**Hand-over after the visit to the spraying contractors' co-operative**

They treat terraces and small wet plots where a tractor cannot go, and today their people carry knapsacks. They want a folding, battery-powered six-rotor spraying drone with a 10 litre tank, carried to the field by pickup and handled by two people. We expect to build 200 a year. It is a mid-priced working machine.

What they need:
- Payload 10 kg, and 10 minutes in the air fully loaded. The tank must empty within one flight.
- Power from two of the packs they already own, in series for 44.4 V. Each is 6S, 16 Ah, 15 C, 63 x 188 x 74 mm and 1.9 kg. Packs are changed at every landing.
- Take-off mass no more than 30 kg.
- Full thrust at least 1.8 times the loaded weight, because the terraces are gusty.
- No more than 2.5 m over the propeller tips in flight.
- Folded with its propellers on, it must fit a load bed 1.6 m wide under a cover 650 mm high. Folding and unfolding are done by hand, without tools.
- Only the landing gear may come within 40 mm of level ground, because of stubble.
- It must survive a level landing with a full tank at three times its weight.
- It works outdoors in dust and spray drift, and is rinsed with water at the end of the day.
- The pilot must be able to tell front from rear at a distance.
- On the ground, anyone must be able to cut all power by hand.

Our side: we are a small machine shop that also buys in mouldings and electronics. We have no carbon fibre and no way to work it, so please don't count on it to save weight.

---

## What 27 kg asks of each rotor

I budget 15 kg dry with packs. Without carbon fibre I expect nearer 17 kg, so I size for 27 kg at take-off.

- Hover: 27 × 9.81 / 6 = 44 N per rotor.
- Full throttle: thrust grows with speed squared. From 3,200 to 4,700 rpm that gives 44 × 2.16 = 95 N.
- Gust: 1.5 × 95 = 142 N at one rotor. This load sizes the arm.
- Landing: 3 × 27 × 9.81 / 4 = 200 N per leg on average. The full tank's weight lies a little to the rear, so I allow 240 N on a rear leg.

## Rotors, span and the charge in the packs

A 670 mm propeller sweeps 0.353 m². Ideal hover power is 44 × √(44 / (2 × 1.225 × 0.353)) = 314 W. With a propeller figure of merit of 0.65 and 85 % electrical efficiency, six rotors draw about 3.4 kW, or 77 A. Ten minutes take 12.8 Ah of the 16 Ah.

The rotors stand 770 mm from the centre and from each other, which leaves 100 mm between discs.

| Choice | Taken | Alternative | Why it loses |
|---|---|---|---|
| Propeller | 670 mm | 560 mm | Power rises by 670/560; ten minutes use 96 % of the charge |
| | | 800 mm | With the same gap the span is 2 × (900 + 400) = 2.6 m |
| Fold | Sideways, upright pin | Downwards | Joint to far side of motor is 496 mm; the arm is 440 mm above ground |
| | | Upwards | The arm stands 936 mm high, over the 650 mm limit |
| Arm tube | 30 x 1 mm | 25 x 1 mm | Tip bends 26 mm in a gust instead of 15 mm |
| Packs | In a trough of the tank | On the hub's roof | 3.8 kg sits high, and the compass lies over the main current |

## Direct drive

The shaft needs 314 / 0.65 = 483 W at 335 rad/s, or 1.4 N·m. At 4,700 rpm it needs 3.1 N·m. An 83 x 18 mm wound stator rated 1.8 N·m, 3.8 at peak, covers both without a reducer. At 120 rpm per volt it would run at 5,300 rpm unloaded, so 4,700 is within reach of fresh packs. At 44.4 V the controller's 38 A limit gives 1,690 W, against 570 W in hover, and holds the rotor near 4,600 rpm.

Two sealed 6901 bearings sit 22 mm apart in the base. Thrust passes from the propeller screws into the bell, through the shaft's head, and by a circlip into the lower bearing.

The blades are glass-filled nylon. They are coned up 1.5° so that centrifugal pull balances part of the lift bending. I estimate 28 MPa at the root, to be confirmed by a spin test.

## An arm that folds and still carries 64 N·m

The joint is 319 mm from the centre, so a gust puts 142 × 0.451 = 64 N·m on it. Where the tube leaves the hub clamps the moment is 142 × 0.597 = 85 N·m. The tube's section modulus is 639 mm³, which gives 133 MPa. 7075-T6 yields near 500 MPa.

The pin stands 25 mm beside the tube's axis, and a screw lock sits on the other side. In a gust the joint faces press at their top edges, 18.5 mm above pin and lock. The pull is 64 / 0.0185 = 3.5 kN, of which the lock takes about 2.4 kN.

The lock's tapered nose wedges in a leaning seat and draws the faces together. The screw is captive and opens in six and a half turns. Two nested disc springs squeeze the hinge with 1,300 N for about 2 N·m of friction, which holds a folded arm.

Folded 90°, each motor lies 587 mm from the centre. With the blades turned 5° from square to that radius, the tips lie at √(616² + 334²) = 701 mm. A belt is to come with each aircraft to hold arms and blades there on the road, and stays in the pickup during flight. It isn't in the model yet. It is 25 mm webbing with a hand buckle, rated 500 N, and goes 3.8 m round the six motor cups, below the lead boots.

- Arms: a jolt of 2 g turns an arm outward with 1.2 × 2 × 9.81 × 0.4 = 9.4 N·m. The belt bends 60° at each cup, so it presses inward with its own pull, 244 mm from the pin. That takes 9.4 / 0.244 = 39 N.
- Blades: a loop sewn to the belt closes round each propeller 80 mm from its shaft. At 27° from square a tip is still at √(739² + 299²) = 797 mm, inside the 800 mm allowed. To get there from 5° the blade must move 30 mm at the loop, and stretch it from 50 to 58 mm. Jolts hardly turn a balanced propeller.

## A hub made of two plates

Two 3 mm laminate plates stand 45 mm apart. Each arm root sits in two rows of split clamps at 129 and 170 mm. The outer row holds 142 × 641 / 41 = 2.2 kN, or at most 1.1 kN per M3 through-bolt.

The distribution board and flight controller lie between the plates. Receivers stand under the dome, with the compass on a 70 mm mast away from the main current.

## Tank, packs and legs as one stack

The legs splay 21° to pass outside the 300 mm wide tank, and four hangers clamp the tank to them. The packs lie in a trough open to the front, so they lift over a 6 mm stop and slide out. The filler is at the rear.

At the bracket's mouth a rear leg carries 240 × 0.133 = 32 N·m on 331 mm³, or 96 MPa. A channel from each left leg to its right one takes the moment of 240 × 0.151 = 36 N·m off the bottom plate, at about 125 MPa.

Two 110-015 nozzles give 1.4 L/min at 4 bar, so 10 litres last 7.1 minutes. The bought pump delivers 3.5 L/min, and a flow meter lets the flight controller set its speed.

## Pieces for 200 aircraft

| Pieces | Material | Process and what it asks |
|---|---|---|
| Hub plates, walls, decks, tray | Phenolic laminate | Cut from sheet; slots and windows have round ends or corners |
| Arm tubes, legs | 7075-T6 | Sawn and cross-drilled |
| Skids, leg beams | 6061-T6 | Sawn; beams drilled |
| Sockets, cups, clamps, brackets, hangers | 6061-T6 | Milled, anodised; threads and fits masked |
| Hinge pins, lock screws | 42CrMo4 | Turned, milled, nickel-plated |
| Motor bases, bells, rims | 6061-T6 | Turned; vents in the bases milled |
| Flux rings | S235 | Turned, painted |
| Motor shafts | 303 stainless | Turned |
| Propellers | PA6-GF30 | Moulded, one mould per hand; hubs cored from both sides |
| Tank | HDPE | Rotomoulded; inserts in blind bosses, so only two necks pierce the wall |
| Necks | HDPE | Turned, spin-welded |
| Dome | ASA | Thermoformed with 5° draft |

Bought parts include stators, magnets, bearings, pump, meter, nozzles, avionics, plugs, screws and, still to be added to the parts list, the sewn belt.

## Current and slack

Each speed controller is limited to 38 A, behind a 60 A fuse and an XT60 plug. Six draw 228 A, and the packs are good for 240 A. Each arm's leads lie in a loose twist that pays out the 30 mm needed by the fold. Pulling any pack plug cuts all power, but not safely past turning blades. Before release the aircraft needs a cut-off that anyone can work by hand from outside them; how to keep it from tripping in flight has to be worked out, and it adds mass. The model still lacks this cut-off.

## Building and servicing

1. Bottom plate with lower clamps, beams, brackets and walls, then the boards.
2. Complete arms, laid into the clamps from above; then the top plate.
3. Tank with spray gear and hangers. One pair of legs goes up through its hangers into the brackets, then the other.
4. Deck, dome, packs and balanced propellers. The plugs go in last.

Four screws open a motor cup, and the controller hangs out on its leads.

The distribution board and the speed controllers are varnished before they go in, with sockets, headers and solder pads masked. Each joint is varnished once its lead is soldered.

## Check against the brief

| Target | Verdict |
|---|---|
| 10 litres, 10 kg | Tank estimated at 11 litres; fill and flight to be tested |
| 10 minutes loaded | 80 % of the charge by calculation; to be tested |
| Empties in one flight | Met at rated flow, 7.1 min |
| The customer's two packs | Met in size; their leads need this machine's plugs, which the co-operative has yet to be asked about; a change takes two straps and four plugs |
| Take-off mass 30 kg | About 27 kg estimated; to be weighed |
| Thrust 1.8 times weight | About 2.1 calculated at 44.4 V and 38 A; to be tested |
| Span 2.5 m | Met, 2.21 m |
| Folded 1.6 m by 650 mm | Met by calculation, 1.40 m by 572 mm, only with the blades turned by hand and the belt on; blades left pointing outward need 1.84 m; belt to be added to the model before release, and tried on a rough road |
| Folding without tools | Locks turn by knurled knobs; freeing a wedged one by its 10 mm knob is to be tested |
| 40 mm ground clearance | 47 mm under the flow meter; the skid tees touch once the foam has squeezed 2.7 mm, which leaves 44 mm. Not yet shown with a full tank: the sag of tank and legs must be worked out and measured |
| Landing at three times weight | Leg (96 of about 500 MPa) and beam (125 of about 240 MPa) hold by calculation; whole gear to be drop-tested |
| Dust, drift and rinsing | Bearings sealed, boards varnished; to be tested |
| Front from rear | Red fittings on the two front arms and a front lamp; distance to be tested |
| Power cut by hand | Missed while the rotors turn: pulling one plug is enough, but the plugs lie inboard of the blades, so the radio must stop the rotors first |
| Handled by two people | 27 / 2 = 13.5 kg each with a full tank, by estimate; where they grip it is to be tried |
| No carbon fibre | Met, for about 2 kg more mass |
| Middle price | Not costed; needs prices for bought parts and moulds, and our shop hours, before release |

These weak spots remain:
- The motors are open underneath for cooling, so dirt can get in. A dust and rinsing test must show whether the vents need a mesh, and the cooling with one must then be worked out.
- A folding arm would strike the next one if that were still open, so they go in two passes, each half way first.
- Without the belt, friction alone holds the folded arms. On about 1.2 kg centred 0.4 m out, 2 N·m gives way at roughly 0.4 g. Hard braking exceeds that even on a smooth road, so every drive calls for the belt.
- The laminate plates' bending between the clamp rows isn't shown. The stress from the 2.2 kN there must be worked out, and the plates made thicker if it is too high; then they need a pull test at 142 N.

design.py (build123d, millimetres) builds the pieces and their assembly, and ends with product, the parts list, where each made piece names the folder of its shop programs. Its other words: bodies: what moves as one, the first standing still; joins: how the copies of a body hold; joints: a tree, each at 0 in the pose drawn; stops: copies that meet at the end of a range; followers: pushed along until they touch; cables: drawn only; order: each copy with the way it comes from, and how far; show: about six seconds of the product at work; carries: the load of its use; yearly: how many are made in a year; spec: the ratings, loads, sizes and flows of such a product; drives: what moves each axis; tools: tool points with their payload; balances: it walks, flies, swims or balances; tolerances: datums, sizes and fits that matter, by piece. Part 1 of 4:

FILE: design.py
"""Folding six-rotor crop sprayer, 10 litres. Millimetres and degrees; the two red arms point forward, to -y."""

import functools
import math

from build123d import *


# Fasteners: pitch, clearance hole, hexagon key
PITCH = {3: 0.5, 4: 0.7, 6: 1}
CLEAR = {3: 3.4, 4: 4.5}
KEY = {3: 2.5, 4: 3}
SPOT_D = 6.2  # spot face under an M3 head
WASHER = 9, 4.3, 0.8  # ISO 7089 M4
LEAD_IN = 0.5
EDGE_BREAK = 0.3  # on cut edges that a hand meets
CORNER_R = 3.2  # inside corners, for a 6 mm cutter
BLEND_R = 5.5  # inside corners, for a 10 mm cutter
SLIT = 1.5

# Landing gear
LEG_D, LEG_WALL, LEG_L = 22, 1, 388
LEG_X, LEG_Y, LEG_SPLAY = 107, 92, 21
LEG_FIT, SPIGOT_FIT = 0.2, 0.3  # on the outside of a drawn tube, and in its bore
BRACKET_W, BRACKET_D, BRACKET_HEAD, BRACKET_L, BRACKET_BOSS, BRACKET_FLATS = 38, 30, 16, 52, 29, 27
BRACKET_HOLES = [(x, y) for x in (-13, 13) for y in (-10, 10)]
BRACKET_THREAD, BRACKET_BOLT, BRACKET_BORE = 7, 38, 18
BEAM_L, BEAM_W, BEAM_H, BEAM_WALL, BEAM_IN, BEAM_HOLE = 254, 35, 20, 1.5, 0.8, 9.5  # a channel from each left leg to its right one
SKID_D, SKID_WALL, SKID_L = 18, 1, 524
SLEEVE_D, SLEEVE_L, SLEEVE_PITCH = 38, 110, 194
SOFT_GRIP, SKID_GRIP = 0.08, 0.6  # by which rubber plugs are tight, and the sleeves and caps on the skids
END_CAP_D, END_CAP_L, END_CAP_FLOOR = 22, 15, 3
TEE_D, TEE_UP, TEE_DOWN, TEE_SPIGOT, TEE_BORE, TEE_BOLT, TEE_CHAMFER = 26, 18, 14, 30, 16, 34, 4
LEG_AXIS = BRACKET_HEAD + LEG_L + TEE_UP  # from the top of the bracket to the skid's axis
SPLAY_SIN, SPLAY_COS = math.sin(math.radians(LEG_SPLAY)), math.cos(math.radians(LEG_SPLAY))
SKID_X, SKID_Z = LEG_X + LEG_AXIS * SPLAY_SIN, SLEEVE_D / 2
BRACKET_Z = SKID_Z + LEG_AXIS * SPLAY_COS

# Hub
ARMS = range(6)
ARM_STEP = 60
BLACK_ARMS, RED_ARMS = ARMS[:4], ARMS[4:]
PLATE_T, HUB_GAP, HUB_R, HUB_CORNER = 3, 45, 176, 23
HUB_Z = BRACKET_Z + BEAM_WALL  # underside of the bottom plate
FLOOR_Z = HUB_Z + PLATE_T
ARM_Z = FLOOR_Z + HUB_GAP / 2
ROOF_Z = FLOOR_Z + HUB_GAP + PLATE_T
OPENING_D = 180
CLAMP_RADII, CLAMP_PITCH, CLAMP_T, CLAMP_SPLIT = (129, 170), 19, 7, 0.5
CLAMP_H = HUB_GAP / 2 - CLAMP_SPLIT / 2
SPACERS = [(x, y) for x in (-108, 108) for y in (-63, 63)]
WALL_R, WALL_L, WALL_T = 160.5, 130, 2
GROOVE_W, ROOF_GROOVE_W, GROOVE_DEPTH = 2.2, 2.8, 1.2  # the walls are bonded in the bottom plate, and the top one drops over them
WALL_H = HUB_GAP + 2 * GROOVE_DEPTH - 0.2
VENT_L, VENT_W, VENT_UP = 46, 4, 2
LAMP_W, LAMP_T, LAMP_UP = 28, 8, 1
LAMP_SLOT_X, LAMP_SLOT_UP, LAMP_SLOT_L, LAMP_SLOT_W = -28, -9, 22, 12
GROMMET_HOLE, GROMMET_BORE, GROMMET_RIM, GROMMET_LIP = 20, 15, 1.5, 3.5
GROMMETS = [(-30, -138), (30, -138), (0, 138)]
AERIAL_HOLES, WIRE_HOLES = [(-53, -148), (53, -148)], [(146, 30), (-146, -30)]
AERIAL_HOLE_D, AERIAL_GROMMET_BORE, AERIAL_GROMMET_LIP = 8, 5, 1.5
TIE_W, TIE_T, TIE_HEAD = 4.8, 1.3, (6, 8)
ARM_TIE_R, ARM_TIE_W, ARM_TIE_T, ARM_TIE_HEAD, WIRE_D, TIED_ARMS = 220, 2.5, 1, (5, 4), 2, (0, 3)  # they hold a wire aerial under each side arm
DOME_R, DOME_RISE, DOME_WALL, DOME_DRAFT, DOME_ROOT = 100, 5, 1.5, 5, 3
FLANGE_D, DOME_SCREW_R = 230, 110
DOME_GASKET_T, DOME_GASKET_SQUEEZED, DOME_GASKET_BORE = 2, 1.4, 204
PRESS_NUT_HOLE, PRESS_NUT_D, PRESS_NUT_H, PRESS_NUT_SHANK = 4.2, 5.56, 1.5, 1.5  # KF2-M3

# Boards and avionics
BOARD_T = 1.6
POWER_FLATS, POWER_LIFT = 160, 10
POWER_Z = FLOOR_Z + POWER_LIFT
DECK_POSTS, TAIL_POST = [(x, y) for x in (-69, 69) for y in (-40, 40)], (0, 85)
POSTS = DECK_POSTS + [TAIL_POST]
SOCKET_R, SOCKET_L, SOCKET_W, SOCKET_H, SOCKET_PITCH = 66, 16, 15.5, 8.2, 7.2  # AMASS XT60; SOCKET_R is at its pins
PLUG_L, PLUG_DEPTH = 16, 7
BOARD_HOLE, SOCKET_PIN_HOLE, PACK_LEAD_HOLE, ARM_LEAD_HOLE, PHASE_LEAD_HOLE = 3.2, 2.7, 4.4, 3.75, 3
PACK_PADS = [(-11, -58), (-12.5, -75), (12.5, -75), (11, -58)]
ARM_HEADER, CONTROL_HEADER, PUMP_HEADER, METER_HEADER, HEADER_H = (70, 17), (0, 58), (7, 75), (-7, 75), 8
ESC_POWER_PADS, ESC_SIGNAL_PAD, ESC_PHASE_PADS = [(-31.5, 16.5), (-34, 8)], (-14, 31), [(-14, -30), (0, -33), (14, -30)]
DRAIN_AT, DRAIN_D = (36.5, -7), 3  # through the speed controller and the lid under it
CONTROLLER_SIZE, CONTROLLER_PAD_T = (46, 68, 15), 4
DECK_LIFT, DECK_T, DECK_SIZE, DECK_WINDOW, DECK_WINDOW_X = 40, 2, (150, 92), (22, 56), 50
DECK_Z = POWER_Z + BOARD_T + DECK_LIFT
GPS_D, GPS_H = 54, 14
MAST_H, MAST_R, MAST_EDGE = 70, 32, 5  # holds the compass away from the main current
MAST_Z = DECK_Z + DECK_T + MAST_H
RADIO_SIZE, RADIO_Y = (46, 26, 14), -29

# Arms
TUBE_D, TUBE_WALL, TUBE_FIT = 30, 1, 0.1
MOTOR_R, HINGE_R, ROOT_R = 770, 319, 122
FOLD = 90
PIN_Y, PIN_HEAD_D, PIN_SLOT = 25, 8, 1.5
PIN_D, PIN_PLAY, PIN_TAIL = 6, 0.03, 10  # M6 under the fork
BUSH_D, BUSH_L, BUSH_FLANGE_D, BUSH_FLANGE_T = 8, 6, 12, 1
DISC_D, DISC_BORE, DISC_T, DISC_CONE, DISCS = 12.5, 6.2, 0.7, 0.08, 2  # DIN 2093 A, nested; the cone is at its working height, 0.3 free
BLOCK_W, BLOCK_H, ROOT_BLOCK, ARM_BLOCK = 64, 37, 15, 10
ROOT_SOCKET_L, ARM_SOCKET_L, SLEEVE_OD = 46, 38, 36
ROOT_SEAT, ARM_SEAT, CABLE_BORE, CABLE_Y, CABLE_CHAMFER = 16.5, 3, 20, 3.5, 1  # the cable bore lies toward the pin
KNUCKLE_R, KNUCKLE_SLANT, KNUCKLE_H = 6.7, 3, 15.8
FORK_GAP, FORK_FLOOR, FORK_DEPTH = 18, 9, BLOCK_W / 2 - PIN_Y  # its back wall is the folded arm's stop
KNUCKLE_BOTTOM = BUSH_FLANGE_T - FORK_GAP / 2
KNUCKLE_TOP = KNUCKLE_BOTTOM + KNUCKLE_H
RELIEF_W, RELIEF_DEPTH = 14.2, FORK_DEPTH + 0.3  # room for the fork's ears, and to slide the lock's nose into its seat at assembly
TONGUE_H, TONGUE_T, TONGUE_PLAY = 18, 18, 0.3
TONGUE_L, SLOT_DEPTH = ROOT_BLOCK - TONGUE_PLAY, TONGUE_T + TONGUE_PLAY
LOCK_X, KNOB_D, KNOB_L, LOCK_TAKE_UP = -7.3, 10, 8, 2.5
LOCK_D, LOCK_PITCH, LOCK_THREAD, LOCK_L, LOCK_TURNS = 8, 1, 4.5, 24, 6.5  # M8 x 1
BARREL_D, BARREL_PLAY, LOCK_WAIST_D, LOCK_WAIST_L, KNOB_BORE, KNOB_PIN_D = 10, 0.04, 6.6, 1.5, 5, 2
LOCK_TAPER, LOCK_CONE, LOCK_SEAT_D, LOCK_SEAT_L, LOCK_SINK = 0.125, 1.5, 10.5, 11, 1  # the nose's slope a side, its pointed tip, and its seat
FLUTES, FLUTE_D, FLUTE_DEPTH, FLUTE_L = 6, 6, 0.5, 5.5
PLUNGER_IN, PLUNGER_DIP, PLUNGER_L, PLUNGER_GAP, BALL_D, BALL_STROKE = 14.5, 35, 9, 0.1, 2.5, 0.8  # M4
PLUNGER_SPOT_D, PLUNGER_SPOT = 5, 18.5  # a spot face square to its slanted hole, so far from the lock's axis
GREASE_Y = -10.5  # a screw on top of the root socket closes the grease hole of the lock's seat
PINCH_W, PINCH_Z, PINCH_DROP = 12, -20.5, 24.5
ROOT_PINCHES, ARM_PINCHES = (-40, -24), (17, 32)
ROOT_KEY_X, ARM_KEY_X, KEY_SEAT = -27, 25, 17.6  # the screws that locate the tubes
INNER_TUBE_L = HINGE_R - ROOT_SEAT - ROOT_R

# Motor cups
CUP_D, CUP_TOP, CUP_BOTTOM = 90, 20, -16
CUP_WALL, CUP_DECK, CUP_CABLE_D = 2, 2.5, 20
NECK_W, NECK_ROOT, NECK_END, NECK_SEAT, NECK_OD, NECK_EAR, NECK_SPLIT = 46, -49, -82, -45, 36, 7, 0.5
NECK_SCREWS = [(x, y) for x in (-76, -56) for y in (-19.5, 19.5)]
NECK_KEY_X, CAP_GAP = -66, 0.5
WINDOW_X, WINDOW_SIZE = -68, (16, 15)
LID_T, LID_RECESS, LID_RIM, LID_PLAY = 4, 2.5, 2.5, 0.2
LID_SCREW_R, LID_BOSS_D, LID_THREAD = 38.5, 8, 7
LID_D = CUP_D - 2 * CUP_WALL
ESC_Z = CUP_BOTTOM + LID_T
HEAT_PAD_SIZE, HEAT_PAD_AT, HEAT_PAD_T = (60, 22), (0, -12), 3
PEG_D, PEG_H, PEGS = 4, 1.3, [(-24, 4), (24, 4)]  # they hold the pad in the lid
BOOT_W, BOOT_IN, BOOT_OUT, BOOT_H, BOOT_SKIRT = 16, 31, 48, 4.5, 7
BOOT_Y, BOOT_SPIGOT, BOOT_HOLES = -36, (15, 7.5), (-4.2, 0, 4.2)
POWER_LEAD_D, SIGNAL_LEAD_D, PHASE_LEAD_D, LEAD_GRIP = 4.5, 3, 3.6, 0.4  # holes in rubber are so much under their leads
CABLE_CLAMP_D, CABLE_CLAMP_T, CABLE_CLAMP_SLIT = 30.8, NECK_SEAT - NECK_ROOT, 0.2
CABLE_CLAMP_HOLES = [(-4, 2, POWER_LEAD_D), (4, 2, POWER_LEAD_D), (0, 7.5, SIGNAL_LEAD_D)]  # across, up, diameter
OUTER_TUBE_L = MOTOR_R + NECK_ROOT - HINGE_R - ARM_SEAT

# Motors; heights from the top of the cup
MOTOR_D = 91
PILOT_D, PILOT_H, FOOT_D, FOOT_H, BASE_D, BASE_T = 30, 2, 50, 1.5, 84, 2
MOUNT_BOSS_D, STATOR_SEAT_D = 8, 35  # between the screw bosses the foot is cut away, for cooling air
MOUNT_CIRCLE, BASE_VENT_R, BASE_VENT_W, BASE_VENT_ARC = 40, 33, 10, 44
TOWER_D, TOWER_H, TOWER_BORE = 30, 30, 21
BEARING_BORE, BEARING_D, BEARING_W, BEARING_RACE, LOWER_BEARING_Z = 12, 24, 6, 15.8, 2  # 6901
STATOR_D, STATOR_H, STATOR_Z, SLOTS, YOKE_D, YOKE_BORE, TOOTH_W, END_TURNS = 83, 18, 11.5, 36, 61, 55, 2.4, 3
BEARING_SEAT = BEARING_D - 0.01  # a light press fit against a shoulder
POLES, AIR_GAP = 40, 0.4
RING_Z, RING_H, RING_BORE = 9.5, 22, 88.2
BOND = 0.06  # play of a bonded seat, on the diameter
SPIGOT_H, RIM_H, RIM_BORE = 1.8, 4.2, 85
BELL_BAND, BELL_EDGE, BELL_CROWN, BELL_WALL = 3, 3, 41, 1.5
BOSS_D, BOSS_Z, PROP_SEAT_D, PROP_SEAT_Z = 44, 43.5, 36, 48
SHAFT_PRESS, SHAFT_HEAD_D, SHAFT_HEAD_H, SHAFT_END, SHAFT_PILOT_D, SHAFT_PILOT_H = 0.03, 16, 2, -1, 10, 5
SHAFT_BORE, SHAFT_BORE_L = 9, 37
CLIP_GROOVE_D, CLIP_GROOVE_W, CLIP_T = 11.5, 1.1, 1  # DIN 471 12 x 1
CLIP_Z = LOWER_BEARING_Z - CLIP_T
WAVE_D, WAVE_BORE, WAVE_T, WAVE_H = 15.6, 12.8, 0.2, 0.9  # at its working height, 1.88 free
BELL_CEILING = BELL_CROWN - BELL_WALL

# Propellers
PROP_HUB_D, PROP_HUB_H, PROP_CIRCLE, PROP_DRAFT, PROP_BORE = 44, 8, 25, 3, SHAFT_PILOT_D + 0.1
PROP_WEB, PROP_WALL, PROP_BOSS_D, PROP_RIB = 3, 2.4, 7, 2  # the hub is cored from both sides
PROP_PARK = (3, 0, -1, -2, 1, 2)
# The sections' centres lie on a line that rises 1.5 degrees, so that the blade's pull balances its lift: at 4700 rpm in a gust the nylon root bears 28 MPa
BLADE = [  # radius; leading and trailing edge across, then in height; thickness
    (14, 14, -14, 0, 0, 6), (23, 14, -14, 0, 0, 5.6), (35, 15, -14, 3, -3, 4.8), (52, 20, -19, 7.5, -7, 4.4),
    (80, 25, -25, 11.6, -9.9, 4.2), (110, 26, -27, 12.4, -9.1, 4), (170, 24, -24, 10.3, -3.2, 3.6), (230, 20, -19, 9.3, 1.3, 3),
    (286, 15, -13, 9.2, 4.8, 2.5), (321, 11, -9, 9.3, 6.6, 2.2), (331, 8, -6, 9.2, 7.4, 2), (335, 4, -2, 8.8, 8.1, 1.8)]
PROP_CAP_D, PROP_CAP_T, PROP_CAP_RIM, PROP_CAP_LIP, PROP_CAP_EYE = 39, 3, 3, 1.5, 4
PROP_CAP_LUG, PROP_CAP_LUG_R, PROP_CAP_LUG_AT = 7, 18.5, 0

# Tank; heights from the floor
TANK_WALL, TANK_ROUND = 3, 8
TANK = [  # height, half width, front, rear, front and rear corner cut across (each is twice as long fore and aft)
    (108, 68, -92, 136, 12, 12), (170, 150, -188, 238, 30, 51), (188, 150, -188, 238, 30, 51), (260, 141, -137, 227, 9, 38)]
TANK_BOTTOM, TANK_TOP = TANK[0][0], TANK[-1][0]
TROUGH_Z, TROUGH_FLOOR, TROUGH_MOUTH, TROUGH_END, TROUGH_LEAN = 215, 82, 112, 108, 6
FILLER_Y, FILLER_D, FILLER_H = 184, 64, 21  # M64 x 3, behind the hub and open to the sky
OUTLET_D, OUTLET_H = 36, 20  # M36 x 3
NECK_PITCH, NECK_RELIEF, NECK_UNDERCUT, NECK_WALL, NECK_FLANGE, NECK_FLANGE_T = 3, 4.5, 2, 5, 3, 2.5  # spin-welded necks
CAP_WALL, CAP_RELIEF, FILLER_CAP_TOP, OUTLET_CAP_FLOOR, CAP_VENT_D = 4, 5, 3, 11, 6
SEAL_T, SEAL_SQUEEZED, SEAL_W = 3, 2, 6  # closed-cell EPDM foam, which a hand can squeeze
CAP_DEPTH, CAP_UNDERCUT, STRAINER_SEAT = 14, 0.3, 2
PORT_D, PORT_PITCH, PORT_L = 13.16, 1.337, 7  # G1/4
INSERT_D, INSERT_L, INSERT_THREAD, INSERT_HEAD_D, INSERT_HEAD_H = 7, 9, 9.5, 9, 1.5
HANGER_H, HANGER_RING, HANGER_LUG, HANGER_PINCH_X = 14, (36, 29), (27, 12), 22
HANGER_PAD, HANGER_PAD_X, HANGER_PAD_T, HANGER_NECK, HANGER_PITCH = (17, 48), -36, 5, 18, 32
HANGER_HOLE, TRAY_HOLE, PUMP_HOLE, STOP_SLOT = 5, 7, 6, 7.5  # they take up the scatter of the tank's shrinkage
HANGER_Z = TANK_TOP + INSERT_HEAD_H + HANGER_H / 2
HANGER_DOWN = (BRACKET_Z - HANGER_Z) / SPLAY_COS  # along the leg
HANGER_X = LEG_X + HANGER_DOWN * SPLAY_SIN
HANGER_INSERTS = [(sx * (HANGER_X + HANGER_PAD_X), sy * LEG_Y + d * HANGER_PITCH / 2) for sx in (1, -1) for sy in (-1, 1) for d in (-1, 1)]
TRAY_W, TRAY_FRONT, TRAY_REAR = 126, -150, 103
STOP_SIZE, STOP_Y, STOP_PITCH = (106, 12, 6), (-108, 95), 90  # a bar before the packs and one behind them
TRAY_INSERTS = [(x, y) for x in (-STOP_PITCH / 2, STOP_PITCH / 2) for y in STOP_Y]
TRAY_SPACER = 12, 4.3, 3  # leaves room to thread the straps
TRAY_Z = TROUGH_Z + INSERT_HEAD_H + TRAY_SPACER[2]
TRAY_WINDOW, TRAY_WINDOW_Y = (70, 70), (-50, 38)
PACK_SIZE, PACK_Y, PACK_PAD_T, PACK_ROUND = (63, 188, 74), -6, 1.5, 5
PACK_Z = TRAY_Z + PLATE_T + PACK_PAD_T
STRAP_W, STRAP_T, STRAP_Y = 22, 2, (-68, 52)
AERIAL_SIZE, AERIAL_X, AERIAL_Z, AERIAL_TURN = (19, 50, 3), 108, 212, 17
NOSE_LEAN = math.degrees(math.atan2(TANK_TOP - TANK[2][0], TANK[3][2] - TANK[2][2]))
NOSE_Y = TANK[2][2] + (AERIAL_Z - TANK[2][0]) / math.tan(math.radians(NOSE_LEAN))
BULLET_D, BULLET_L = 12, 56
METER_PLUG_SIZE, METER_PLUG_AT = (13, 24, 9), (-121, 52, 284)

# Spray gear
PUMP_Y, PUMP_DROP, PUMP_MOTOR_D, PUMP_MOTOR_L, PUMP_HEAD_W, PUMP_HEAD_L, PUMP_FOOT_T = 112, 29, 44, 60, 50, 44, 3
PUMP_INSERTS = [(x, y) for x in (-33, 33) for y in (68, 118)]
PUMP_PLATE_T, PUMP_PLATE_W, PUMP_PLATE_FRONT, BAR_W, WING_W = 3, 84, 58, 22, 32
PUMP_WINDOW, PUMP_WINDOW_Y = (40, 115), 80
PUMP_PLATE_Z = TANK_BOTTOM - INSERT_HEAD_H - PUMP_PLATE_T
PUMP_Z = PUMP_PLATE_Z - PUMP_DROP
SUCTION_D, DELIVERY_D, HOSE_WALL, HOSE_BEND, HOSE_GRIP, PORT_WALL = 12, 8, 1.5, 40, 15, 3
ELBOW_AXIS, ELBOW_REACH = 16, 28
OUTLET_CAP_Z = TANK_BOTTOM - OUTLET_H - SEAL_SQUEEZED - OUTLET_CAP_FLOOR
SUCTION_Z, DELIVERY_Z = OUTLET_CAP_Z - ELBOW_AXIS, PUMP_Z + 8
METER_X, METER_Y, METER_REACH, METER_PITCH = -88, 72, 30, 16
INLET_Y, INLET_X, OUTLET_Y = 145, -43, 174
BAR_Y, NOZZLE_X, FITTING_REACH = 212, 115, 24

UP = (Align.CENTER, Align.CENTER, Align.MIN)
DOWN = (Align.CENTER, Align.CENTER, Align.MAX)
X, Y, Z = Vector(1, 0, 0), Vector(0, 1, 0), Vector(0, 0, 1)


def polar(radius, angle):
    return radius * math.cos(math.radians(angle)), radius * math.sin(math.radians(angle))


def ring_of(radius, count, start=0):
    return [polar(radius, start + 360 * k / count) for k in range(count)]


def turned_by(point, angle):
    return tuple(Vector(*point).rotate(Axis.Z, angle))[:2]


def half_section(*points):
    """The (radius, height) outline of a turned piece."""
    with BuildSketch(Plane.XZ) as section:
        Polygon(*points, align=None)
    return section.sketch


def rod(at, way, d, length, mode=Mode.ADD):
    add(Solid.make_cylinder(d / 2, length, Plane(Vector(at), z_dir=way)), mode=mode)


def bore(at, way, d, depth, lead_in=0):
    """A flat-bottomed or through hole from the face at `at`."""
    rod(at, way, d, depth, Mode.SUBTRACT)
    if lead_in:
        add(Solid.make_cone(d / 2 + lead_in, d / 2, lead_in, Plane(Vector(at), z_dir=way)), mode=Mode.SUBTRACT)


def drilled(at, way, d, depth):
    """A blind hole that ends in a 118 degree point."""
    bore(at, way, d, depth)
    add(Solid.make_cone(d / 2, 0, d / 2 / math.tan(math.radians(59)), Plane(Vector(at) + way * depth, z_dir=way)), mode=Mode.SUBTRACT)


def tap_drill(size, depth):
    """Diameter and depth of the hole for a blind thread."""
    return size - PITCH[size], depth + 2.5 * PITCH[size]


def tapped(at, way, size, depth):
    drilled(at, way, *tap_drill(size, depth))
    bore(at, way, size, depth)


def block(xs, ys, zs, mode=Mode.ADD):
    add(Solid.make_box(abs(xs[1] - xs[0]), abs(ys[1] - ys[0]), abs(zs[1] - zs[0]), Plane((min(xs), min(ys), min(zs)))), mode=mode)


def across(x):
    """The plane square to an arm at x; its own x and y are the arm's y and z."""
    return Plane.YZ.offset(x)


def near(vertices, test):
    return vertices.filter_by(lambda v: test(v.X, v.Y))


# ---------------------------------------------------------------- hub

CLAMP_HOLES = [turned_by((r, y), ARM_STEP * k) for k in ARMS for r in CLAMP_RADII for y in (-CLAMP_PITCH, 0, CLAMP_PITCH)]
WALL_ANGLES = [ARM_STEP * (k + 0.5) for k in ARMS]
FRONT = 270
LEG_HOLES = [(sx * (LEG_X + x), sy * LEG_Y + y) for sx in (1, -1) for sy in (-1, 1) for x, y in BRACKET_HOLES]
DOME_HOLES = ring_of(DOME_SCREW_R, len(ARMS))


@functools.cache
def hub_plate(groove_z, groove_w):
    """What both plates share: outline, clamp and spacer holes, and the grooves for the walls."""
    with BuildPart() as plate:
        with BuildSketch() as outline:
            Polygon(*[turned_by((HUB_R, y), ARM_STEP * k) for k in ARMS for y in (-HUB_CORNER, HUB_CORNER)], align=None)
            fillet(outline.vertices(), 6)
            with Locations(*CLAMP_HOLES, *SPACERS):
                Circle(CLEAR[3] / 2, mode=Mode.SUBTRACT)
        extrude(amount=PLATE_T)
        with BuildSketch(Plane.XY.offset(groove_z)):
            with PolarLocations(WALL_R, len(ARMS), WALL_ANGLES[0]):
                SlotCenterToCenter(WALL_L, groove_w, rotation=90)
        extrude(amount=GROOVE_DEPTH, mode=Mode.SUBTRACT)
    return plate.part


def make_top_plate():
    with BuildPart() as plate:
        add(hub_plate(0, ROOF_GROOVE_W))
        Hole(OPENING_D / 2)
        with Locations(*DOME_HOLES):
            Hole(PRESS_NUT_HOLE / 2)
    return plate.part


def make_bottom_plate():
    with BuildPart() as plate:
        add(hub_plate(PLATE_T - GROOVE_DEPTH, GROOVE_W))
        for places, d in ((LEG_HOLES, CLEAR[4]), (POSTS, CLEAR[3]), (GROMMETS, GROMMET_HOLE), (AERIAL_HOLES + WIRE_HOLES, AERIAL_HOLE_D)):
            with Locations(*places):
                Hole(d / 2)
    return plate.part


def wall(slot_at, length, width):
    with BuildPart() as panel:
        with BuildSketch():
            Rectangle(WALL_L, WALL_H)
            with Locations(slot_at):
                SlotOverall(length, width, mode=Mode.SUBTRACT)
        extrude(amount=WALL_T)
    return panel.part


def make_side_wall():
    return wall((0, VENT_UP), VENT_L, VENT_W)


def make_front_wall():
    return wall((LAMP_SLOT_X, LAMP_SLOT_UP), LAMP_SLOT_L, LAMP_SLOT_W)


def make_root_clamp():
    """Half a clamp, around the tube's axis; the middle screw holds it to its plate, and in the inner row, where the tube is hardly bent, keys the tube."""
    with BuildPart() as clamp:
        with BuildSketch(Plane.YZ) as outline:
            with Locations((0, HUB_GAP / 2)):
                Rectangle(2 * HUB_CORNER, CLAMP_H, align=(Align.CENTER, Align.MAX))
            Circle(TUBE_D / 2, mode=Mode.SUBTRACT)
            chamfer(near(outline.vertices(), lambda y, z: z < 1), LEAD_IN)
        extrude(amount=CLAMP_T / 2, both=True)
        for y in (-CLAMP_PITCH, CLAMP_PITCH):
            bore((0, y, 0), Z, CLEAR[3], HUB_GAP)
        bore((0, 0, 0), Z, 3, HUB_GAP)
    return clamp.part


def dome_section(inset):
    """The filled section of the dome, `inset` under its skin, down to 1 mm below the underside of the flange."""
    radius, flange = DOME_R - inset, DOME_WALL - inset
    r, z = polar(radius, DOME_DRAFT)
    root = r + (DOME_RISE + z - flange) * math.tan(math.radians(DOME_DRAFT))
    with BuildSketch(Plane.XZ) as section:
        with BuildLine():
            Polyline((0, DOME_RISE + radius), (0, -1), (FLANGE_D / 2 + inset, -1), (FLANGE_D / 2 + inset, flange), (root, flange), (r, DOME_RISE + z))
            RadiusArc((r, DOME_RISE + z), (0, DOME_RISE + radius), -radius)
        make_face()
        fillet(near(section.vertices(), lambda x, y: abs(x - root) < 0.01), DOME_ROOT + inset)
    return section.sketch


def make_dome():
    with BuildPart() as dome:
        revolve(dome_section(0), Axis.Z)
        revolve(dome_section(DOME_WALL), Axis.Z, mode=Mode.SUBTRACT)
        for x, y in DOME_HOLES:
            bore((x, y, 0), Z, CLEAR[3], DOME_WALL)
    return dome.part


def make_dome_gasket():
    with BuildPart() as gasket:
        with BuildSketch():
            Circle(FLANGE_D / 2)
            Circle(DOME_GASKET_BORE / 2, mode=Mode.SUBTRACT)
            with Locations(*DOME_HOLES):
                Circle(CLEAR[3] / 2, mode=Mode.SUBTRACT)
        extrude(amount=DOME_GASKET_T)
    return gasket.part


def make_power_board():
    with BuildPart() as board:
        with BuildSketch():
            RegularPolygon(POWER_FLATS / 2, len(ARMS), major_radius=False, rotation=ARM_STEP / 2)
        extrude(amount=BOARD_T)
        pins = [turned_by((SOCKET_R, side * SOCKET_PITCH / 2), ARM_STEP * k) for k in ARMS for side in (-1, 1)]
        for places, d in ((POSTS, BOARD_HOLE), (PACK_PADS, PACK_LEAD_HOLE), (pins, SOCKET_PIN_HOLE)):
            with Locations(*places):
                Hole(d / 2)
    return board.part


MAST_POSTS = ring_of(MAST_R, 3, 90)


def make_avionics_deck():
    with BuildPart() as deck:
        with BuildSketch():
            RectangleRounded(*DECK_SIZE, 6)
            with Locations((-DECK_WINDOW_X, 0), (DECK_WINDOW_X, 0)):
                RectangleRounded(*DECK_WINDOW, 6, mode=Mode.SUBTRACT)
            with Locations(*DECK_POSTS, *MAST_POSTS):
                Circle(CLEAR[3] / 2, mode=Mode.SUBTRACT)
        extrude(amount=DECK_T)
    return deck.part


def make_compass_plate():
    with BuildPart() as plate:
        with BuildSketch():
            Polygon(*MAST_POSTS, align=None)
            offset(amount=MAST_EDGE)
            with Locations(*MAST_POSTS):
                Circle(CLEAR[3] / 2, mode=Mode.SUBTRACT)
        extrude(amount=DECK_T)
    return plate.part


def pad(size, thickness):
    with BuildPart() as sheet:
        with BuildSketch():
            RectangleRounded(*size[:2], 3)
        extrude(amount=thickness)
    return sheet.part


def make_damping_pad():
    return pad(CONTROLLER_SIZE, CONTROLLER_PAD_T)


# ---------------------------------------------------------------- arms

def tube(d, wall_thickness, length, holes=()):
    """Along x from 0. holes: (x, the way out, diameter, through both walls)."""
    with BuildPart() as piece:
        with BuildSketch(Plane.YZ):
            Circle(d / 2)
            Circle(d / 2 - wall_thickness, mode=Mode.SUBTRACT)
        extrude(amount=length)
        for x, way, size, both in holes:
            bore(X * x + way * d, -way, size, 2 * d if both else d)
    return piece.part


KEY_HOLE = 3.3
INNER_TUBE_HOLES = [(CLAMP_RADII[0] - ROOT_R, Z, KEY_HOLE, True), (HINGE_R + ROOT_KEY_X - ROOT_R, Z, KEY_HOLE, False)]
OUTER_TUBE_HOLES = [(ARM_KEY_X - ARM_SEAT, -Y, KEY_HOLE, False), (OUTER_TUBE_L + NECK_KEY_X - NECK_ROOT, -Z, KEY_HOLE, False)]


def make_inner_tube():
    return tube(TUBE_D, TUBE_WALL, INNER_TUBE_L, INNER_TUBE_HOLES)


def make_outer_tube():
    return tube(TUBE_D, TUBE_WALL, OUTER_TUBE_L, OUTER_TUBE_HOLES)


def sleeve_outline(x):
    """A hinge's round sleeve with the lug for its pinch screws below."""
    with BuildSketch(across(x)) as outline:
        Circle(SLEEVE_OD / 2)
        Rectangle(PINCH_W, PINCH_DROP, align=(Align.CENTER, Align.MAX))
        fillet(near(outline.vertices(), lambda y, z: abs(abs(y) - PINCH_W / 2) < 0.01 and z > 1 - PINCH_DROP), BLEND_R)
        chamfer(near(outline.vertices(), lambda y, z: z < 0.01 - PINCH_DROP), 1)
    return outline.sketch


def pinch(places, key_at, key_way):
    """Slit, pinch screw holes and the locating screw's hole of a hinge socket."""
    for x in places:
        bore((x, -PINCH_W / 2, PINCH_Z), -Y, SPOT_D, SLEEVE_OD)
        bore((x, 0, PINCH_Z), -Y, CLEAR[3], PINCH_W)
        bore((x, 0, PINCH_Z), Y, 3, PINCH_W)
    block((-ROOT_SOCKET_L, ROOT_SOCKET_L), (-SLIT / 2, SLIT / 2), (-PINCH_DROP, 0), Mode.SUBTRACT)
    bore(X * key_at, key_way, 3, SLEEVE_OD)
    bore(X * key_at + key_way * KEY_SEAT, key_way, SPOT_D, 2)


def hinge_plan(x):
    """Half a fold from above: its block, from the joint face to x, and the round about the pin."""
    side, way = BLOCK_W / 2, math.copysign(1, x)
    with BuildSketch() as plan:
        Polygon((0, -side), (x, -side), (x, side), (way * KNUCKLE_SLANT, side), (0, PIN_Y + KNUCKLE_R), align=None)
        with Locations((0, PIN_Y)):
            Circle(KNUCKLE_R)
        fillet(near(plan.vertices(), lambda u, v: abs(u) < 0.01 and 0 < v < PIN_Y), BLEND_R)
        with Locations((-way * FORK_DEPTH / 2, PIN_Y - FORK_DEPTH)):
            Rectangle(FORK_DEPTH, side, align=(Align.CENTER, Align.MAX), mode=Mode.SUBTRACT)
    return plan.sketch


def tongue_outline(play=0):
    with BuildSketch(Plane.YZ) as outline:
        with Locations((-BLOCK_W / 2, 0)):
            Rectangle(TONGUE_T + play, TONGUE_H + 2 * play, align=(Align.MIN, Align.CENTER))
        fillet(near(outline.vertices(), lambda y, z: y > 1 - BLOCK_W / 2), CORNER_R)
    return outline.sketch


# The lock's seat leans as the nose does, so that the nose bears along its outboard side and draws the joint faces together.
# The nose's point and the seat's countersink catch an arm that stands 3 degrees ajar.
BARREL_R, BARREL_TOP = (BARREL_D - BARREL_PLAY) / 2, LOCK_THREAD + LOCK_TURNS * LOCK_PITCH
LOCK_SEAT_WAY = Vector(-LOCK_TAPER, 1, 0).normalized()
LOCK_SEAT = Vector(LOCK_X + BARREL_R, SLOT_DEPTH - BLOCK_W / 2, 0) + Z.cross(LOCK_SEAT_WAY) * LOCK_SEAT_D / 2 - LOCK_SEAT_WAY * LOCK_SINK / 2
PLUNGER_WAY = X.rotate(Axis.Y, PLUNGER_DIP)
PLUNGER_AT = Vector(LOCK_X, PLUNGER_IN - BLOCK_W / 2, 0)
PLUNGER_MOUTH = PLUNGER_AT + PLUNGER_WAY * PLUNGER_SPOT


def make_root_socket():
    """The hub's half of a fold. The joint face is x = 0: the knuckle for the pin on +y, the two prongs and the lock's seat on -y."""
    side = BLOCK_W / 2
    with BuildPart() as socket:
        extrude(hinge_plan(-ROOT_BLOCK), amount=BLOCK_H / 2, both=True)
        extrude(sleeve_outline(-ROOT_SOCKET_L), amount=ROOT_SOCKET_L - ROOT_BLOCK)
        with BuildSketch(Plane.YZ):
            with Locations((PIN_Y - RELIEF_W, KNUCKLE_TOP + side / 2), (PIN_Y - RELIEF_W, KNUCKLE_BOTTOM - side / 2)):
                RectangleRounded(side, side, CORNER_R, align=(Align.MIN, Align.CENTER))
        extrude(amount=RELIEF_DEPTH, both=True, mode=Mode.SUBTRACT)
        extrude(tongue_outline(TONGUE_PLAY), amount=-ROOT_BLOCK, mode=Mode.SUBTRACT)
        bore((-ROOT_SOCKET_L, 0, 0), X, TUBE_D + TUBE_FIT, ROOT_SOCKET_L - ROOT_SEAT, LEAD_IN)
        bore((0, CABLE_Y, 0), -X, CABLE_BORE, ROOT_SEAT, CABLE_CHAMFER)
        for z, way in ((KNUCKLE_TOP, -Z), (KNUCKLE_BOTTOM, Z)):
            bore((0, PIN_Y, z), way, BUSH_D, KNUCKLE_H / 2, LEAD_IN)
        bore(LOCK_SEAT, LOCK_SEAT_WAY, LOCK_SEAT_D, LOCK_SEAT_L, LOCK_SINK)
        bore((LOCK_X, GREASE_Y, 0), Z, 3, BLOCK_H)
        pinch(ROOT_PINCHES, ROOT_KEY_X, Z)
    return socket.part


def make_arm_socket():
    """The arm's half of a fold. The back of its fork meets the knuckle's flat at the end of the fold; its tongue guides the lock screw."""
    side = BLOCK_W / 2
    with BuildPart() as socket:
        extrude(hinge_plan(ARM_BLOCK), amount=BLOCK_H / 2, both=True)
        extrude(sleeve_outline(ARM_BLOCK), amount=ARM_SOCKET_L - ARM_BLOCK)
        extrude(tongue_outline(), amount=-TONGUE_L)
        with BuildSketch(Plane.YZ):
            with Locations((PIN_Y - FORK_FLOOR, 0)):
                RectangleRounded(side, FORK_GAP, CORNER_R, align=(Align.MIN, Align.CENTER))
        extrude(amount=FORK_DEPTH, both=True, mode=Mode.SUBTRACT)
        bore((ARM_SOCKET_L, 0, 0), -X, TUBE_D + TUBE_FIT, ARM_SOCKET_L - ARM_SEAT, LEAD_IN)
        bore((0, CABLE_Y, 0), X, CABLE_BORE, ARM_SEAT, CABLE_CHAMFER)
        bore((0, PIN_Y, BLOCK_H / 2), -Z, PIN_HEAD_D, BLOCK_H / 2, LEAD_IN)
        bore((0, PIN_Y, 0), -Z, PIN_D, BLOCK_H / 2)
        bore((LOCK_X, -side, 0), Y, LOCK_D, LOCK_THREAD)
        bore((LOCK_X, TONGUE_T - side, 0), -Y, BARREL_D, TONGUE_T - LOCK_THREAD, LEAD_IN)
        bore(PLUNGER_MOUTH, PLUNGER_WAY, PLUNGER_SPOT_D, ARM_BLOCK)
        bore(PLUNGER_MOUTH, -PLUNGER_WAY, 4, PLUNGER_SPOT)
        pinch(ARM_PINCHES, ARM_KEY_X, -Y)
    return socket.part


PIN_Z = KNUCKLE_TOP + BUSH_FLANGE_T
PIN_R, PIN_HEAD_R, PIN_TOP, PIN_THREAD = (PIN_D - PIN_PLAY) / 2, (PIN_HEAD_D - PIN_PLAY) / 2, BLOCK_H / 2 - PIN_Z, -BLOCK_H / 2 - PIN_Z
PIN_END = PIN_THREAD - PIN_TAIL
PIN_TIP = [(PIN_D / 2 - LEAD_IN, PIN_END), (PIN_D / 2, PIN_END + LEAD_IN)]


def make_hinge_pin():
    """z = 0 is its shoulder. Disc springs under the fork pull it down with 1300 N, and so squeeze the knuckle's bushes against the lower ear: 2 N m of friction keep a folded arm."""
    with BuildPart() as pin:
        revolve(half_section((0, PIN_END), *PIN_TIP, (PIN_D / 2, PIN_THREAD), (PIN_R, PIN_THREAD), (PIN_R, 0), (PIN_HEAD_R, 0), (PIN_HEAD_R, PIN_TOP), (0, PIN_TOP)), Axis.Z)
        with Locations((0, 0, PIN_TOP)):
            Box(PIN_HEAD_D, PIN_SLOT, PIN_SLOT, align=DOWN, mode=Mode.SUBTRACT)
    return pin.part


def nose_radius(depth):
    """Of the lock screw, so far under the tongue's outer face."""
    return BARREL_R - LOCK_TAPER * (depth - SLOT_DEPTH)


LOCK_TOP, LOCK_SPIGOT_R = LOCK_TAKE_UP + KNOB_L, (KNOB_BORE - PIN_PLAY) / 2
LOCK_NOSE = [(nose_radius(LOCK_L - LOCK_CONE) - LOCK_CONE, -LOCK_L), (nose_radius(LOCK_L - LOCK_CONE), LOCK_CONE - LOCK_L), (BARREL_R, -SLOT_DEPTH)]
LOCK_BARREL = [(BARREL_R, -BARREL_TOP - LEAD_IN), (BARREL_R - LEAD_IN, -BARREL_TOP)]
LOCK_STEM = [(LOCK_D / 2, LOCK_TAKE_UP - LEAD_IN), (LOCK_D / 2 - LEAD_IN, LOCK_TAKE_UP), (LOCK_SPIGOT_R, LOCK_TAKE_UP), (LOCK_SPIGOT_R, LOCK_TOP - LEAD_IN), (LOCK_SPIGOT_R - LEAD_IN, LOCK_TOP)]
FLUTE_R = BARREL_R - FLUTE_DEPTH + FLUTE_D / 2


def make_lock_screw():
    """z = 0 is the tongue's outer face. The barrel takes the arm's load, and stops behind the thread, so the screw is captive.
    A sprung ball in its flutes holds it with 0.09 N m, twice what the nose's thrust could turn it with on a thread without friction."""
    waist = LOCK_WAIST_L - BARREL_TOP
    with BuildPart() as screw:
        revolve(half_section((0, -LOCK_L), *LOCK_NOSE, *LOCK_BARREL, (LOCK_WAIST_D / 2, -BARREL_TOP), (LOCK_WAIST_D / 2, waist), (LOCK_D / 2, waist), *LOCK_STEM, (0, LOCK_TOP)), Axis.Z)
        for x, y in ring_of(FLUTE_R, FLUTES):
            bore((x, y, -BARREL_TOP), -Z, FLUTE_D, FLUTE_L)
        bore((-KNOB_D / 2, 0, LOCK_TOP - KNOB_L / 2), X, KNOB_PIN_D, KNOB_D)
    return screw.part


KNOB_OUTSIDE = [(KNOB_D / 2 - 0.3, KNOB_L), (KNOB_D / 2, KNOB_L - 0.3), (KNOB_D / 2, 0)]


def make_lock_knob():
    """Knurled, and pinned on the screw once that is in the tongue. The nose wedges before the knob can seat."""
    with BuildPart() as knob:
        revolve(half_section((KNOB_BORE / 2, KNOB_L), *KNOB_OUTSIDE, (KNOB_BORE / 2, 0)), Axis.Z)
        bore((-KNOB_D / 2, 0, KNOB_L / 2), X, KNOB_PIN_D, KNOB_D)
    return knob.part


def neck_outline(x, side):
    """Half a round clamp with its two ears, above (1) or below (-1) the split."""
    with BuildSketch(across(x)) as outline:
        Circle(NECK_OD / 2)
        Rectangle(NECK_W, 2 * NECK_EAR)
        fillet(near(outline.vertices(), lambda y, z: abs(abs(z) - NECK_EAR) < 0.01 and abs(y) < NECK_W / 2 - 1), BLEND_R)
        with Locations((0, side * (NECK_SPLIT + NECK_OD) / 2)):
            Rectangle(NECK_W + 2, NECK_OD, mode=Mode.INTERSECT)
    return outline.sketch


LID_HOLES = ring_of(LID_SCREW_R, 4, 45)
MOUNT_HOLES = ring_of(MOUNT_CIRCLE / 2, 4, 45)


def lobed_room(radius, z):
    """A round room less the four bosses of the lid screws."""
    with BuildSketch(Plane.XY.offset(z)) as room:
        Circle(radius)
        with PolarLocations(LID_SCREW_R + LID_BOSS_D, len(LID_HOLES), 45):
            SlotCenterToCenter(2 * LID_BOSS_D, LID_BOSS_D, mode=Mode.SUBTRACT)
        offset(amount=-BLEND_R)
        offset(amount=BLEND_R)
    return room.sketch


def make_motor_cup():
    """Open below for the speed controller; the neck toward -x cradles the tube, and the cable clamp lies in the recess behind the tube's end."""
    room, seat = CUP_D / 2 - CUP_WALL, ESC_Z + BOARD_T
    with BuildPart() as cup:
        with BuildSketch(Plane.XY.offset(CUP_BOTTOM)) as plan:
            Circle(CUP_D / 2)
            Rectangle(-NECK_ROOT, NECK_W, align=(Align.MAX, Align.CENTER))
            fillet(near(plan.vertices(), lambda x, y: NECK_ROOT + 1 < x < 0), BLEND_R)
        extrude(amount=CUP_TOP - CUP_BOTTOM)
        extrude(neck_outline(NECK_END, -1), amount=NECK_ROOT - NECK_END)
        bore((0, 0, CUP_BOTTOM), Z, LID_D + 2 * LID_PLAY, seat - CUP_BOTTOM)
        extrude(lobed_room(room, seat), amount=CUP_TOP - CUP_DECK - seat, mode=Mode.SUBTRACT)
        bore((NECK_END, 0, 0), X, TUBE_D + TUBE_FIT, NECK_SEAT - NECK_END)
        bore((NECK_SEAT, 0, 0), X, CUP_CABLE_D, CUP_CABLE_D / 2)
        bore((0, 0, CUP_TOP), -Z, PILOT_D, CUP_DECK, LEAD_IN)
        for x, y in MOUNT_HOLES:
            bore((x, y, CUP_TOP), -Z, CLEAR[4], CUP_DECK)
        for x, y in LID_HOLES:
            tapped((x, y, seat), Z, 3, LID_THREAD)
        for x, y in NECK_SCREWS:
            bore((x, y, 0), -Z, 3, NECK_OD)
        bore((NECK_KEY_X, 0, 0), -Z, 3, NECK_OD)
        bore((NECK_KEY_X, 0, -KEY_SEAT), -Z, SPOT_D, 2)
        with BuildSketch(Plane.XY.offset(CUP_TOP)):
            with Locations((0, BOOT_Y)):
                SlotOverall(*BOOT_SPIGOT)
        extrude(amount=-CUP_DECK, mode=Mode.SUBTRACT)
    return cup.part


def make_neck_cap():
    with BuildPart() as cap:
        extrude(neck_outline(NECK_END, 1), amount=NECK_ROOT - CAP_GAP - NECK_END)
        bore((NECK_END, 0, 0), X, TUBE_D + TUBE_FIT, -NECK_END)
        with BuildSketch():
            with Locations((WINDOW_X, 0)):
                RectangleRounded(*WINDOW_SIZE, CORNER_R)
        extrude(amount=NECK_OD, mode=Mode.SUBTRACT)
        for x, y in NECK_SCREWS:
            bore((x, y, 0), Z, CLEAR[3], NECK_EAR)
            bore((x, y, NECK_EAR), Z, SPOT_D, NECK_OD)
    return cap.part


def make_cup_lid():
    with BuildPart() as lid:
        Cylinder(LID_D / 2, LID_T, align=UP)
        extrude(lobed_room(LID_D / 2 - LID_RIM, LID_T - LID_RECESS), amount=LID_RECESS, mode=Mode.SUBTRACT)
        with Locations((*HEAT_PAD_AT, LID_T - LID_RECESS)), Locations(*PEGS):
            Cylinder(PEG_D / 2, PEG_H, align=UP)
        with Locations(*LID_HOLES):
            Hole(CLEAR[3] / 2)
        with Locations(DRAIN_AT):
            Hole(DRAIN_D / 2)
    return lid.part


def make_speed_controller():
    with BuildPart() as board:
        Cylinder(LID_D / 2, BOARD_T, align=UP)
        for places, d in ((LID_HOLES, BOARD_HOLE), (ESC_POWER_PADS, ARM_LEAD_HOLE), (ESC_PHASE_PADS, PHASE_LEAD_HOLE), ([DRAIN_AT], DRAIN_D)):
            with Locations(*places):
                Hole(d / 2)
    return board.part


def make_heat_pad():
    with BuildPart() as sheet:
        add(pad(HEAT_PAD_SIZE, HEAT_PAD_T))
        with Locations(*PEGS):
            Hole(PEG_D / 2)
    return sheet.part


def make_lead_boot():
    """Seals round the motor's three wires where they enter the cup; z = 0 is the top of the cup."""
    with BuildPart() as boot:
        with BuildSketch() as plan:
            with Locations((0, -(BOOT_IN + BOOT_OUT) / 2)):
                RectangleRounded(BOOT_W, BOOT_OUT - BOOT_IN, CORNER_R)
        extrude(amount=BOOT_H)
        extrude(plan.sketch, amount=-BOOT_SKIRT)
        bore((0, 0, 0), -Z, CUP_D, BOOT_SKIRT)
        with BuildSketch():
            with Locations((0, BOOT_Y)):
                SlotOverall(*BOOT_SPIGOT)
        extrude(amount=-CUP_DECK)
        with BuildSketch():
            with Locations(*[(x, BOOT_Y) for x in BOOT_HOLES]):
                Circle((PHASE_LEAD_D - LEAD_GRIP) / 2)
        extrude(amount=BOOT_H, both=True, mode=Mode.SUBTRACT)
    return boot.part


def make_cable_clamp():
    """Opens at its slits to go over the finished leads; squeezed into the cup, it grips them and shuts the tube."""
    with BuildPart() as plug:
        with BuildSketch():
            Circle(CABLE_CLAMP_D / 2)
            for x, y, d in CABLE_CLAMP_HOLES:
                with Locations((x, y)):
                    Circle((d - LEAD_GRIP) / 2, mode=Mode.SUBTRACT)
                    Rectangle(CABLE_CLAMP_D, CABLE_CLAMP_SLIT, math.degrees(math.atan2(y, x)), (Align.MIN, Align.CENTER), Mode.SUBTRACT)
        extrude(amount=CABLE_CLAMP_T)
    return plug.part


# ---------------------------------------------------------------- motors and propellers

BASE_TOP = FOOT_H + BASE_T
BASE_OUTSIDE = [(PILOT_D / 2 - 0.02 - LEAD_IN, -PILOT_H), (PILOT_D / 2 - 0.02, LEAD_IN - PILOT_H), (PILOT_D / 2 - 0.02, 0), (FOOT_D / 2, 0), (FOOT_D / 2, FOOT_H), (BASE_D / 2, FOOT_H),
                (BASE_D / 2, BASE_TOP), (FOOT_D / 2, BASE_TOP), (FOOT_D / 2, STATOR_Z), ((TOWER_D - BOND) / 2, STATOR_Z), ((TOWER_D - BOND) / 2, TOWER_H - LEAD_IN), ((TOWER_D - BOND) / 2 - LEAD_IN, TOWER_H)]
UPPER_BEARING_Z = TOWER_H - BEARING_W

def make_motor_base():
    with BuildPart() as base:
        revolve(half_section((0, -PILOT_H), *BASE_OUTSIDE, (0, TOWER_H)), Axis.Z)
        Hole(TOWER_BORE / 2)
        bore((0, 0, TOWER_H), -Z, BEARING_SEAT, BEARING_W, LEAD_IN)
        bore((0, 0, -PILOT_H), Z, BEARING_SEAT, PILOT_H + LOWER_BEARING_Z + BEARING_W, LEAD_IN)
        with BuildSketch():
            for middle in (0, 90, 180):
                SlotArc(Edge.make_circle(BASE_VENT_R, start_angle=middle - BASE_VENT_ARC / 2, end_angle=middle + BASE_VENT_ARC / 2), BASE_VENT_W)
            with Locations((0, 0.3 - BOOT_IN)):
                RectangleRounded(BOOT_W + 0.6, BOOT_OUT, CORNER_R, align=(Align.CENTER, Align.MAX))
        extrude(amount=BASE_TOP, mode=Mode.SUBTRACT)
        with BuildSketch(Plane.XY.offset(BASE_TOP)):
            Circle(BASE_D / 2)
            Circle(STATOR_SEAT_D / 2, mode=Mode.SUBTRACT)
            for angle in (-45, 45):
                Rectangle(BASE_D + 1, MOUNT_BOSS_D, angle, mode=Mode.SUBTRACT)
            offset(amount=-BLEND_R)
            offset(amount=BLEND_R)
        extrude(amount=STATOR_Z - BASE_TOP, mode=Mode.SUBTRACT)
        for x, y in MOUNT_HOLES:
            bore((x, y, 0), Z, 4, STATOR_Z)
    return base.part


RING_TOP, SPIGOT_R = RING_Z + RING_H, (RING_BORE - BOND) / 2
BELL_SHOULDER = RING_TOP + BELL_BAND + BELL_EDGE
BELL_OUTSIDE = [(SPIGOT_R - 0.3, RING_TOP - SPIGOT_H), (SPIGOT_R, RING_TOP - SPIGOT_H + 0.3), (SPIGOT_R, RING_TOP), (MOTOR_D / 2, RING_TOP), (MOTOR_D / 2, RING_TOP + BELL_BAND), (MOTOR_D / 2 - BELL_EDGE, BELL_SHOULDER),
                (BOSS_D / 2, BELL_CROWN), (BOSS_D / 2, BOSS_Z - 1), (BOSS_D / 2 - 1, BOSS_Z), (PROP_SEAT_D / 2, BOSS_Z), (PROP_SEAT_D / 2, PROP_SEAT_Z)]
BELL_INSIDE = [(BEARING_BORE / 2, BELL_CEILING - 0.5), (BOSS_D / 2, BELL_CEILING - 0.5), (RIM_BORE / 2 - 1.5, BELL_SHOULDER - BELL_WALL), (RIM_BORE / 2, BELL_SHOULDER - BELL_WALL - 1.5), (RIM_BORE / 2, RING_TOP - SPIGOT_H)]
PROP_HOLES = ring_of(PROP_CIRCLE / 2, 4, 45)
SPACER_L = BELL_INSIDE[0][1] - TOWER_H - WAVE_H


def make_motor_bell():
    with BuildPart() as bell:
        revolve(half_section(*BELL_OUTSIDE, (BEARING_BORE / 2, PROP_SEAT_Z), *BELL_INSIDE), Axis.Z)
        bore((0, 0, PROP_SEAT_Z), -Z, SHAFT_HEAD_D + 0.2, SHAFT_HEAD_H + 0.1)
        bore((0, 0, SHAFT_NECK), -Z, BEARING_BORE, 1, LEAD_IN)
        with Locations(*PROP_HOLES):
            Hole(3 / 2)
    return bell.part


def make_flux_ring():
    with BuildPart() as ring:
        Cylinder(MOTOR_D / 2, RING_H, align=UP)
        Hole(RING_BORE / 2)
    return ring.part


RIM_OUTSIDE = [(MOTOR_D / 2, -RIM_H), (MOTOR_D / 2, 0), (SPIGOT_R, 0), (SPIGOT_R, SPIGOT_H - 0.3), (SPIGOT_R - 0.3, SPIGOT_H)]


def make_rotor_rim():
    """Stiffens the open end of the flux ring and backs the magnets."""
    with BuildPart() as rim:
        revolve(half_section((RIM_BORE / 2, -RIM_H), *RIM_OUTSIDE, (RIM_BORE / 2, SPIGOT_H)), Axis.Z)
    return rim.part


SHAFT_NECK = PROP_SEAT_Z - SHAFT_HEAD_H - 0.1
JOURNAL_R, PRESS_R = BEARING_BORE / 2, (BEARING_BORE + SHAFT_PRESS) / 2
SHAFT_OUTSIDE = [(JOURNAL_R - LEAD_IN, SHAFT_END), (JOURNAL_R, SHAFT_END + LEAD_IN), (JOURNAL_R, BELL_CEILING - 0.5), (PRESS_R, BELL_CEILING), (PRESS_R, SHAFT_NECK), (SHAFT_HEAD_D / 2, SHAFT_NECK), (SHAFT_HEAD_D / 2, SHAFT_NECK + SHAFT_HEAD_H),
                 (SHAFT_PILOT_D / 2, SHAFT_NECK + SHAFT_HEAD_H), (SHAFT_PILOT_D / 2, PROP_SEAT_Z + SHAFT_PILOT_H - LEAD_IN), (SHAFT_PILOT_D / 2 - LEAD_IN, PROP_SEAT_Z + SHAFT_PILOT_H)]


def make_motor_shaft():
    with BuildPart() as shaft:
        revolve(half_section((0, SHAFT_END), *SHAFT_OUTSIDE, (0, SHAFT_OUTSIDE[-1][1])), Axis.Z)
        revolve(half_section((CLIP_GROOVE_D / 2, CLIP_Z), (BEARING_BORE, CLIP_Z), (BEARING_BORE, CLIP_Z + CLIP_GROOVE_W), (CLIP_GROOVE_D / 2, CLIP_Z + CLIP_GROOVE_W)), Axis.Z, mode=Mode.SUBTRACT)
        drilled((0, 0, SHAFT_END), Z, SHAFT_BORE, SHAFT_BORE_L)
    return shaft.part


SPACER_D, SPACER_BORE = 15.5, 12.1


def make_shaft_spacer():
    with BuildPart() as spacer:
        Cylinder(SPACER_D / 2, SPACER_L, align=UP)
        Hole(SPACER_BORE / 2)
    return spacer.part


def blade_section(radius, lead, trail, lead_z, trail_z, thickness):
    """A cambered aerofoil with round edges."""
    points = []
    for k in range(20):
        turn = 2 * math.pi * (k + 5) / 20
        s = (1 - math.cos(turn)) / 2
        rise = 0.6 * thickness * s * (1 - s) + math.sin(turn) * thickness / 2 * (1.2 - 0.5 * s)
        points.append(Vector(radius, lead + (trail - lead) * s, lead_z + (trail_z - lead_z) * s + rise))
    return Face(Wire(Edge.make_spline(points, periodic=True, parameters=list(range(21)))))


@functools.cache
def make_left_hand_propeller():
    """Turns anticlockwise, seen from above; z = 0 is the middle of its hub."""
    r, h = PROP_HUB_D / 2, PROP_HUB_H / 2
    lean = h * math.tan(math.radians(PROP_DRAFT))
    with BuildPart() as blade:
        loft([blade_section(*row) for row in BLADE])
    with BuildPart() as propeller:
        revolve(half_section((0, -h), (r - lean, -h), (r, 0), (r - lean, h), (0, h)), Axis.Z)
        with PolarLocations(0, 2):
            add(blade.part)
        with BuildSketch(Plane.XY.offset(PROP_WEB / 2), Plane.XY.offset(-PROP_WEB / 2 - h)):
            Circle(r - lean - PROP_WALL)
            Circle(PROP_BORE / 2 + PROP_WALL, mode=Mode.SUBTRACT)
            with PolarLocations(PROP_CIRCLE / 2, len(PROP_HOLES), 45):
                Circle(PROP_BOSS_D / 2, mode=Mode.SUBTRACT)
                Rectangle(r, PROP_RIB, mode=Mode.SUBTRACT)
            Rectangle(PROP_HUB_D, PROP_RIB, mode=Mode.SUBTRACT)
            offset(amount=-0.6)
            offset(amount=0.6)
        extrude(amount=h, mode=Mode.SUBTRACT)
        Hole(PROP_BORE / 2)
        with Locations(*PROP_HOLES):
            Hole(CLEAR[3] / 2)
    return propeller.part


def make_right_hand_propeller():
    with BuildPart() as propeller:
        add(mirror(make_left_hand_propeller(), Plane.XZ, mode=Mode.PRIVATE))
    return propeller.part


SINK_D = {3: 6.72, 4: 8.96}  # ISO 10642


def make_propeller_cap():
    with BuildPart() as cap:
        with BuildSketch() as plan:
            Circle(PROP_CAP_D / 2)
            with PolarLocations(PROP_CAP_LUG_R, 2, PROP_CAP_LUG_AT):
                Circle(PROP_CAP_LUG / 2)
            fillet(near(plan.vertices(), lambda x, y: abs(y) > 1), CORNER_R)
        extrude(amount=PROP_CAP_T + PROP_CAP_LIP)
        bore((0, 0, PROP_CAP_T), Z, PROP_CAP_D - 2 * PROP_CAP_RIM, PROP_CAP_LIP)
        Hole(PROP_CAP_EYE / 2)
        with Locations(*[(x, y, PROP_CAP_T) for x, y in PROP_HOLES]):
            CounterSinkHole(CLEAR[3] / 2, SINK_D[3] / 2, counter_sink_angle=90)
    return cap.part


# ---------------------------------------------------------------- landing gear

DOWN_LEG = Vector(SPLAY_SIN, 0, -SPLAY_COS)


def square_to_leg(distance):
    return Plane(DOWN_LEG * distance, x_dir=Y, z_dir=DOWN_LEG)
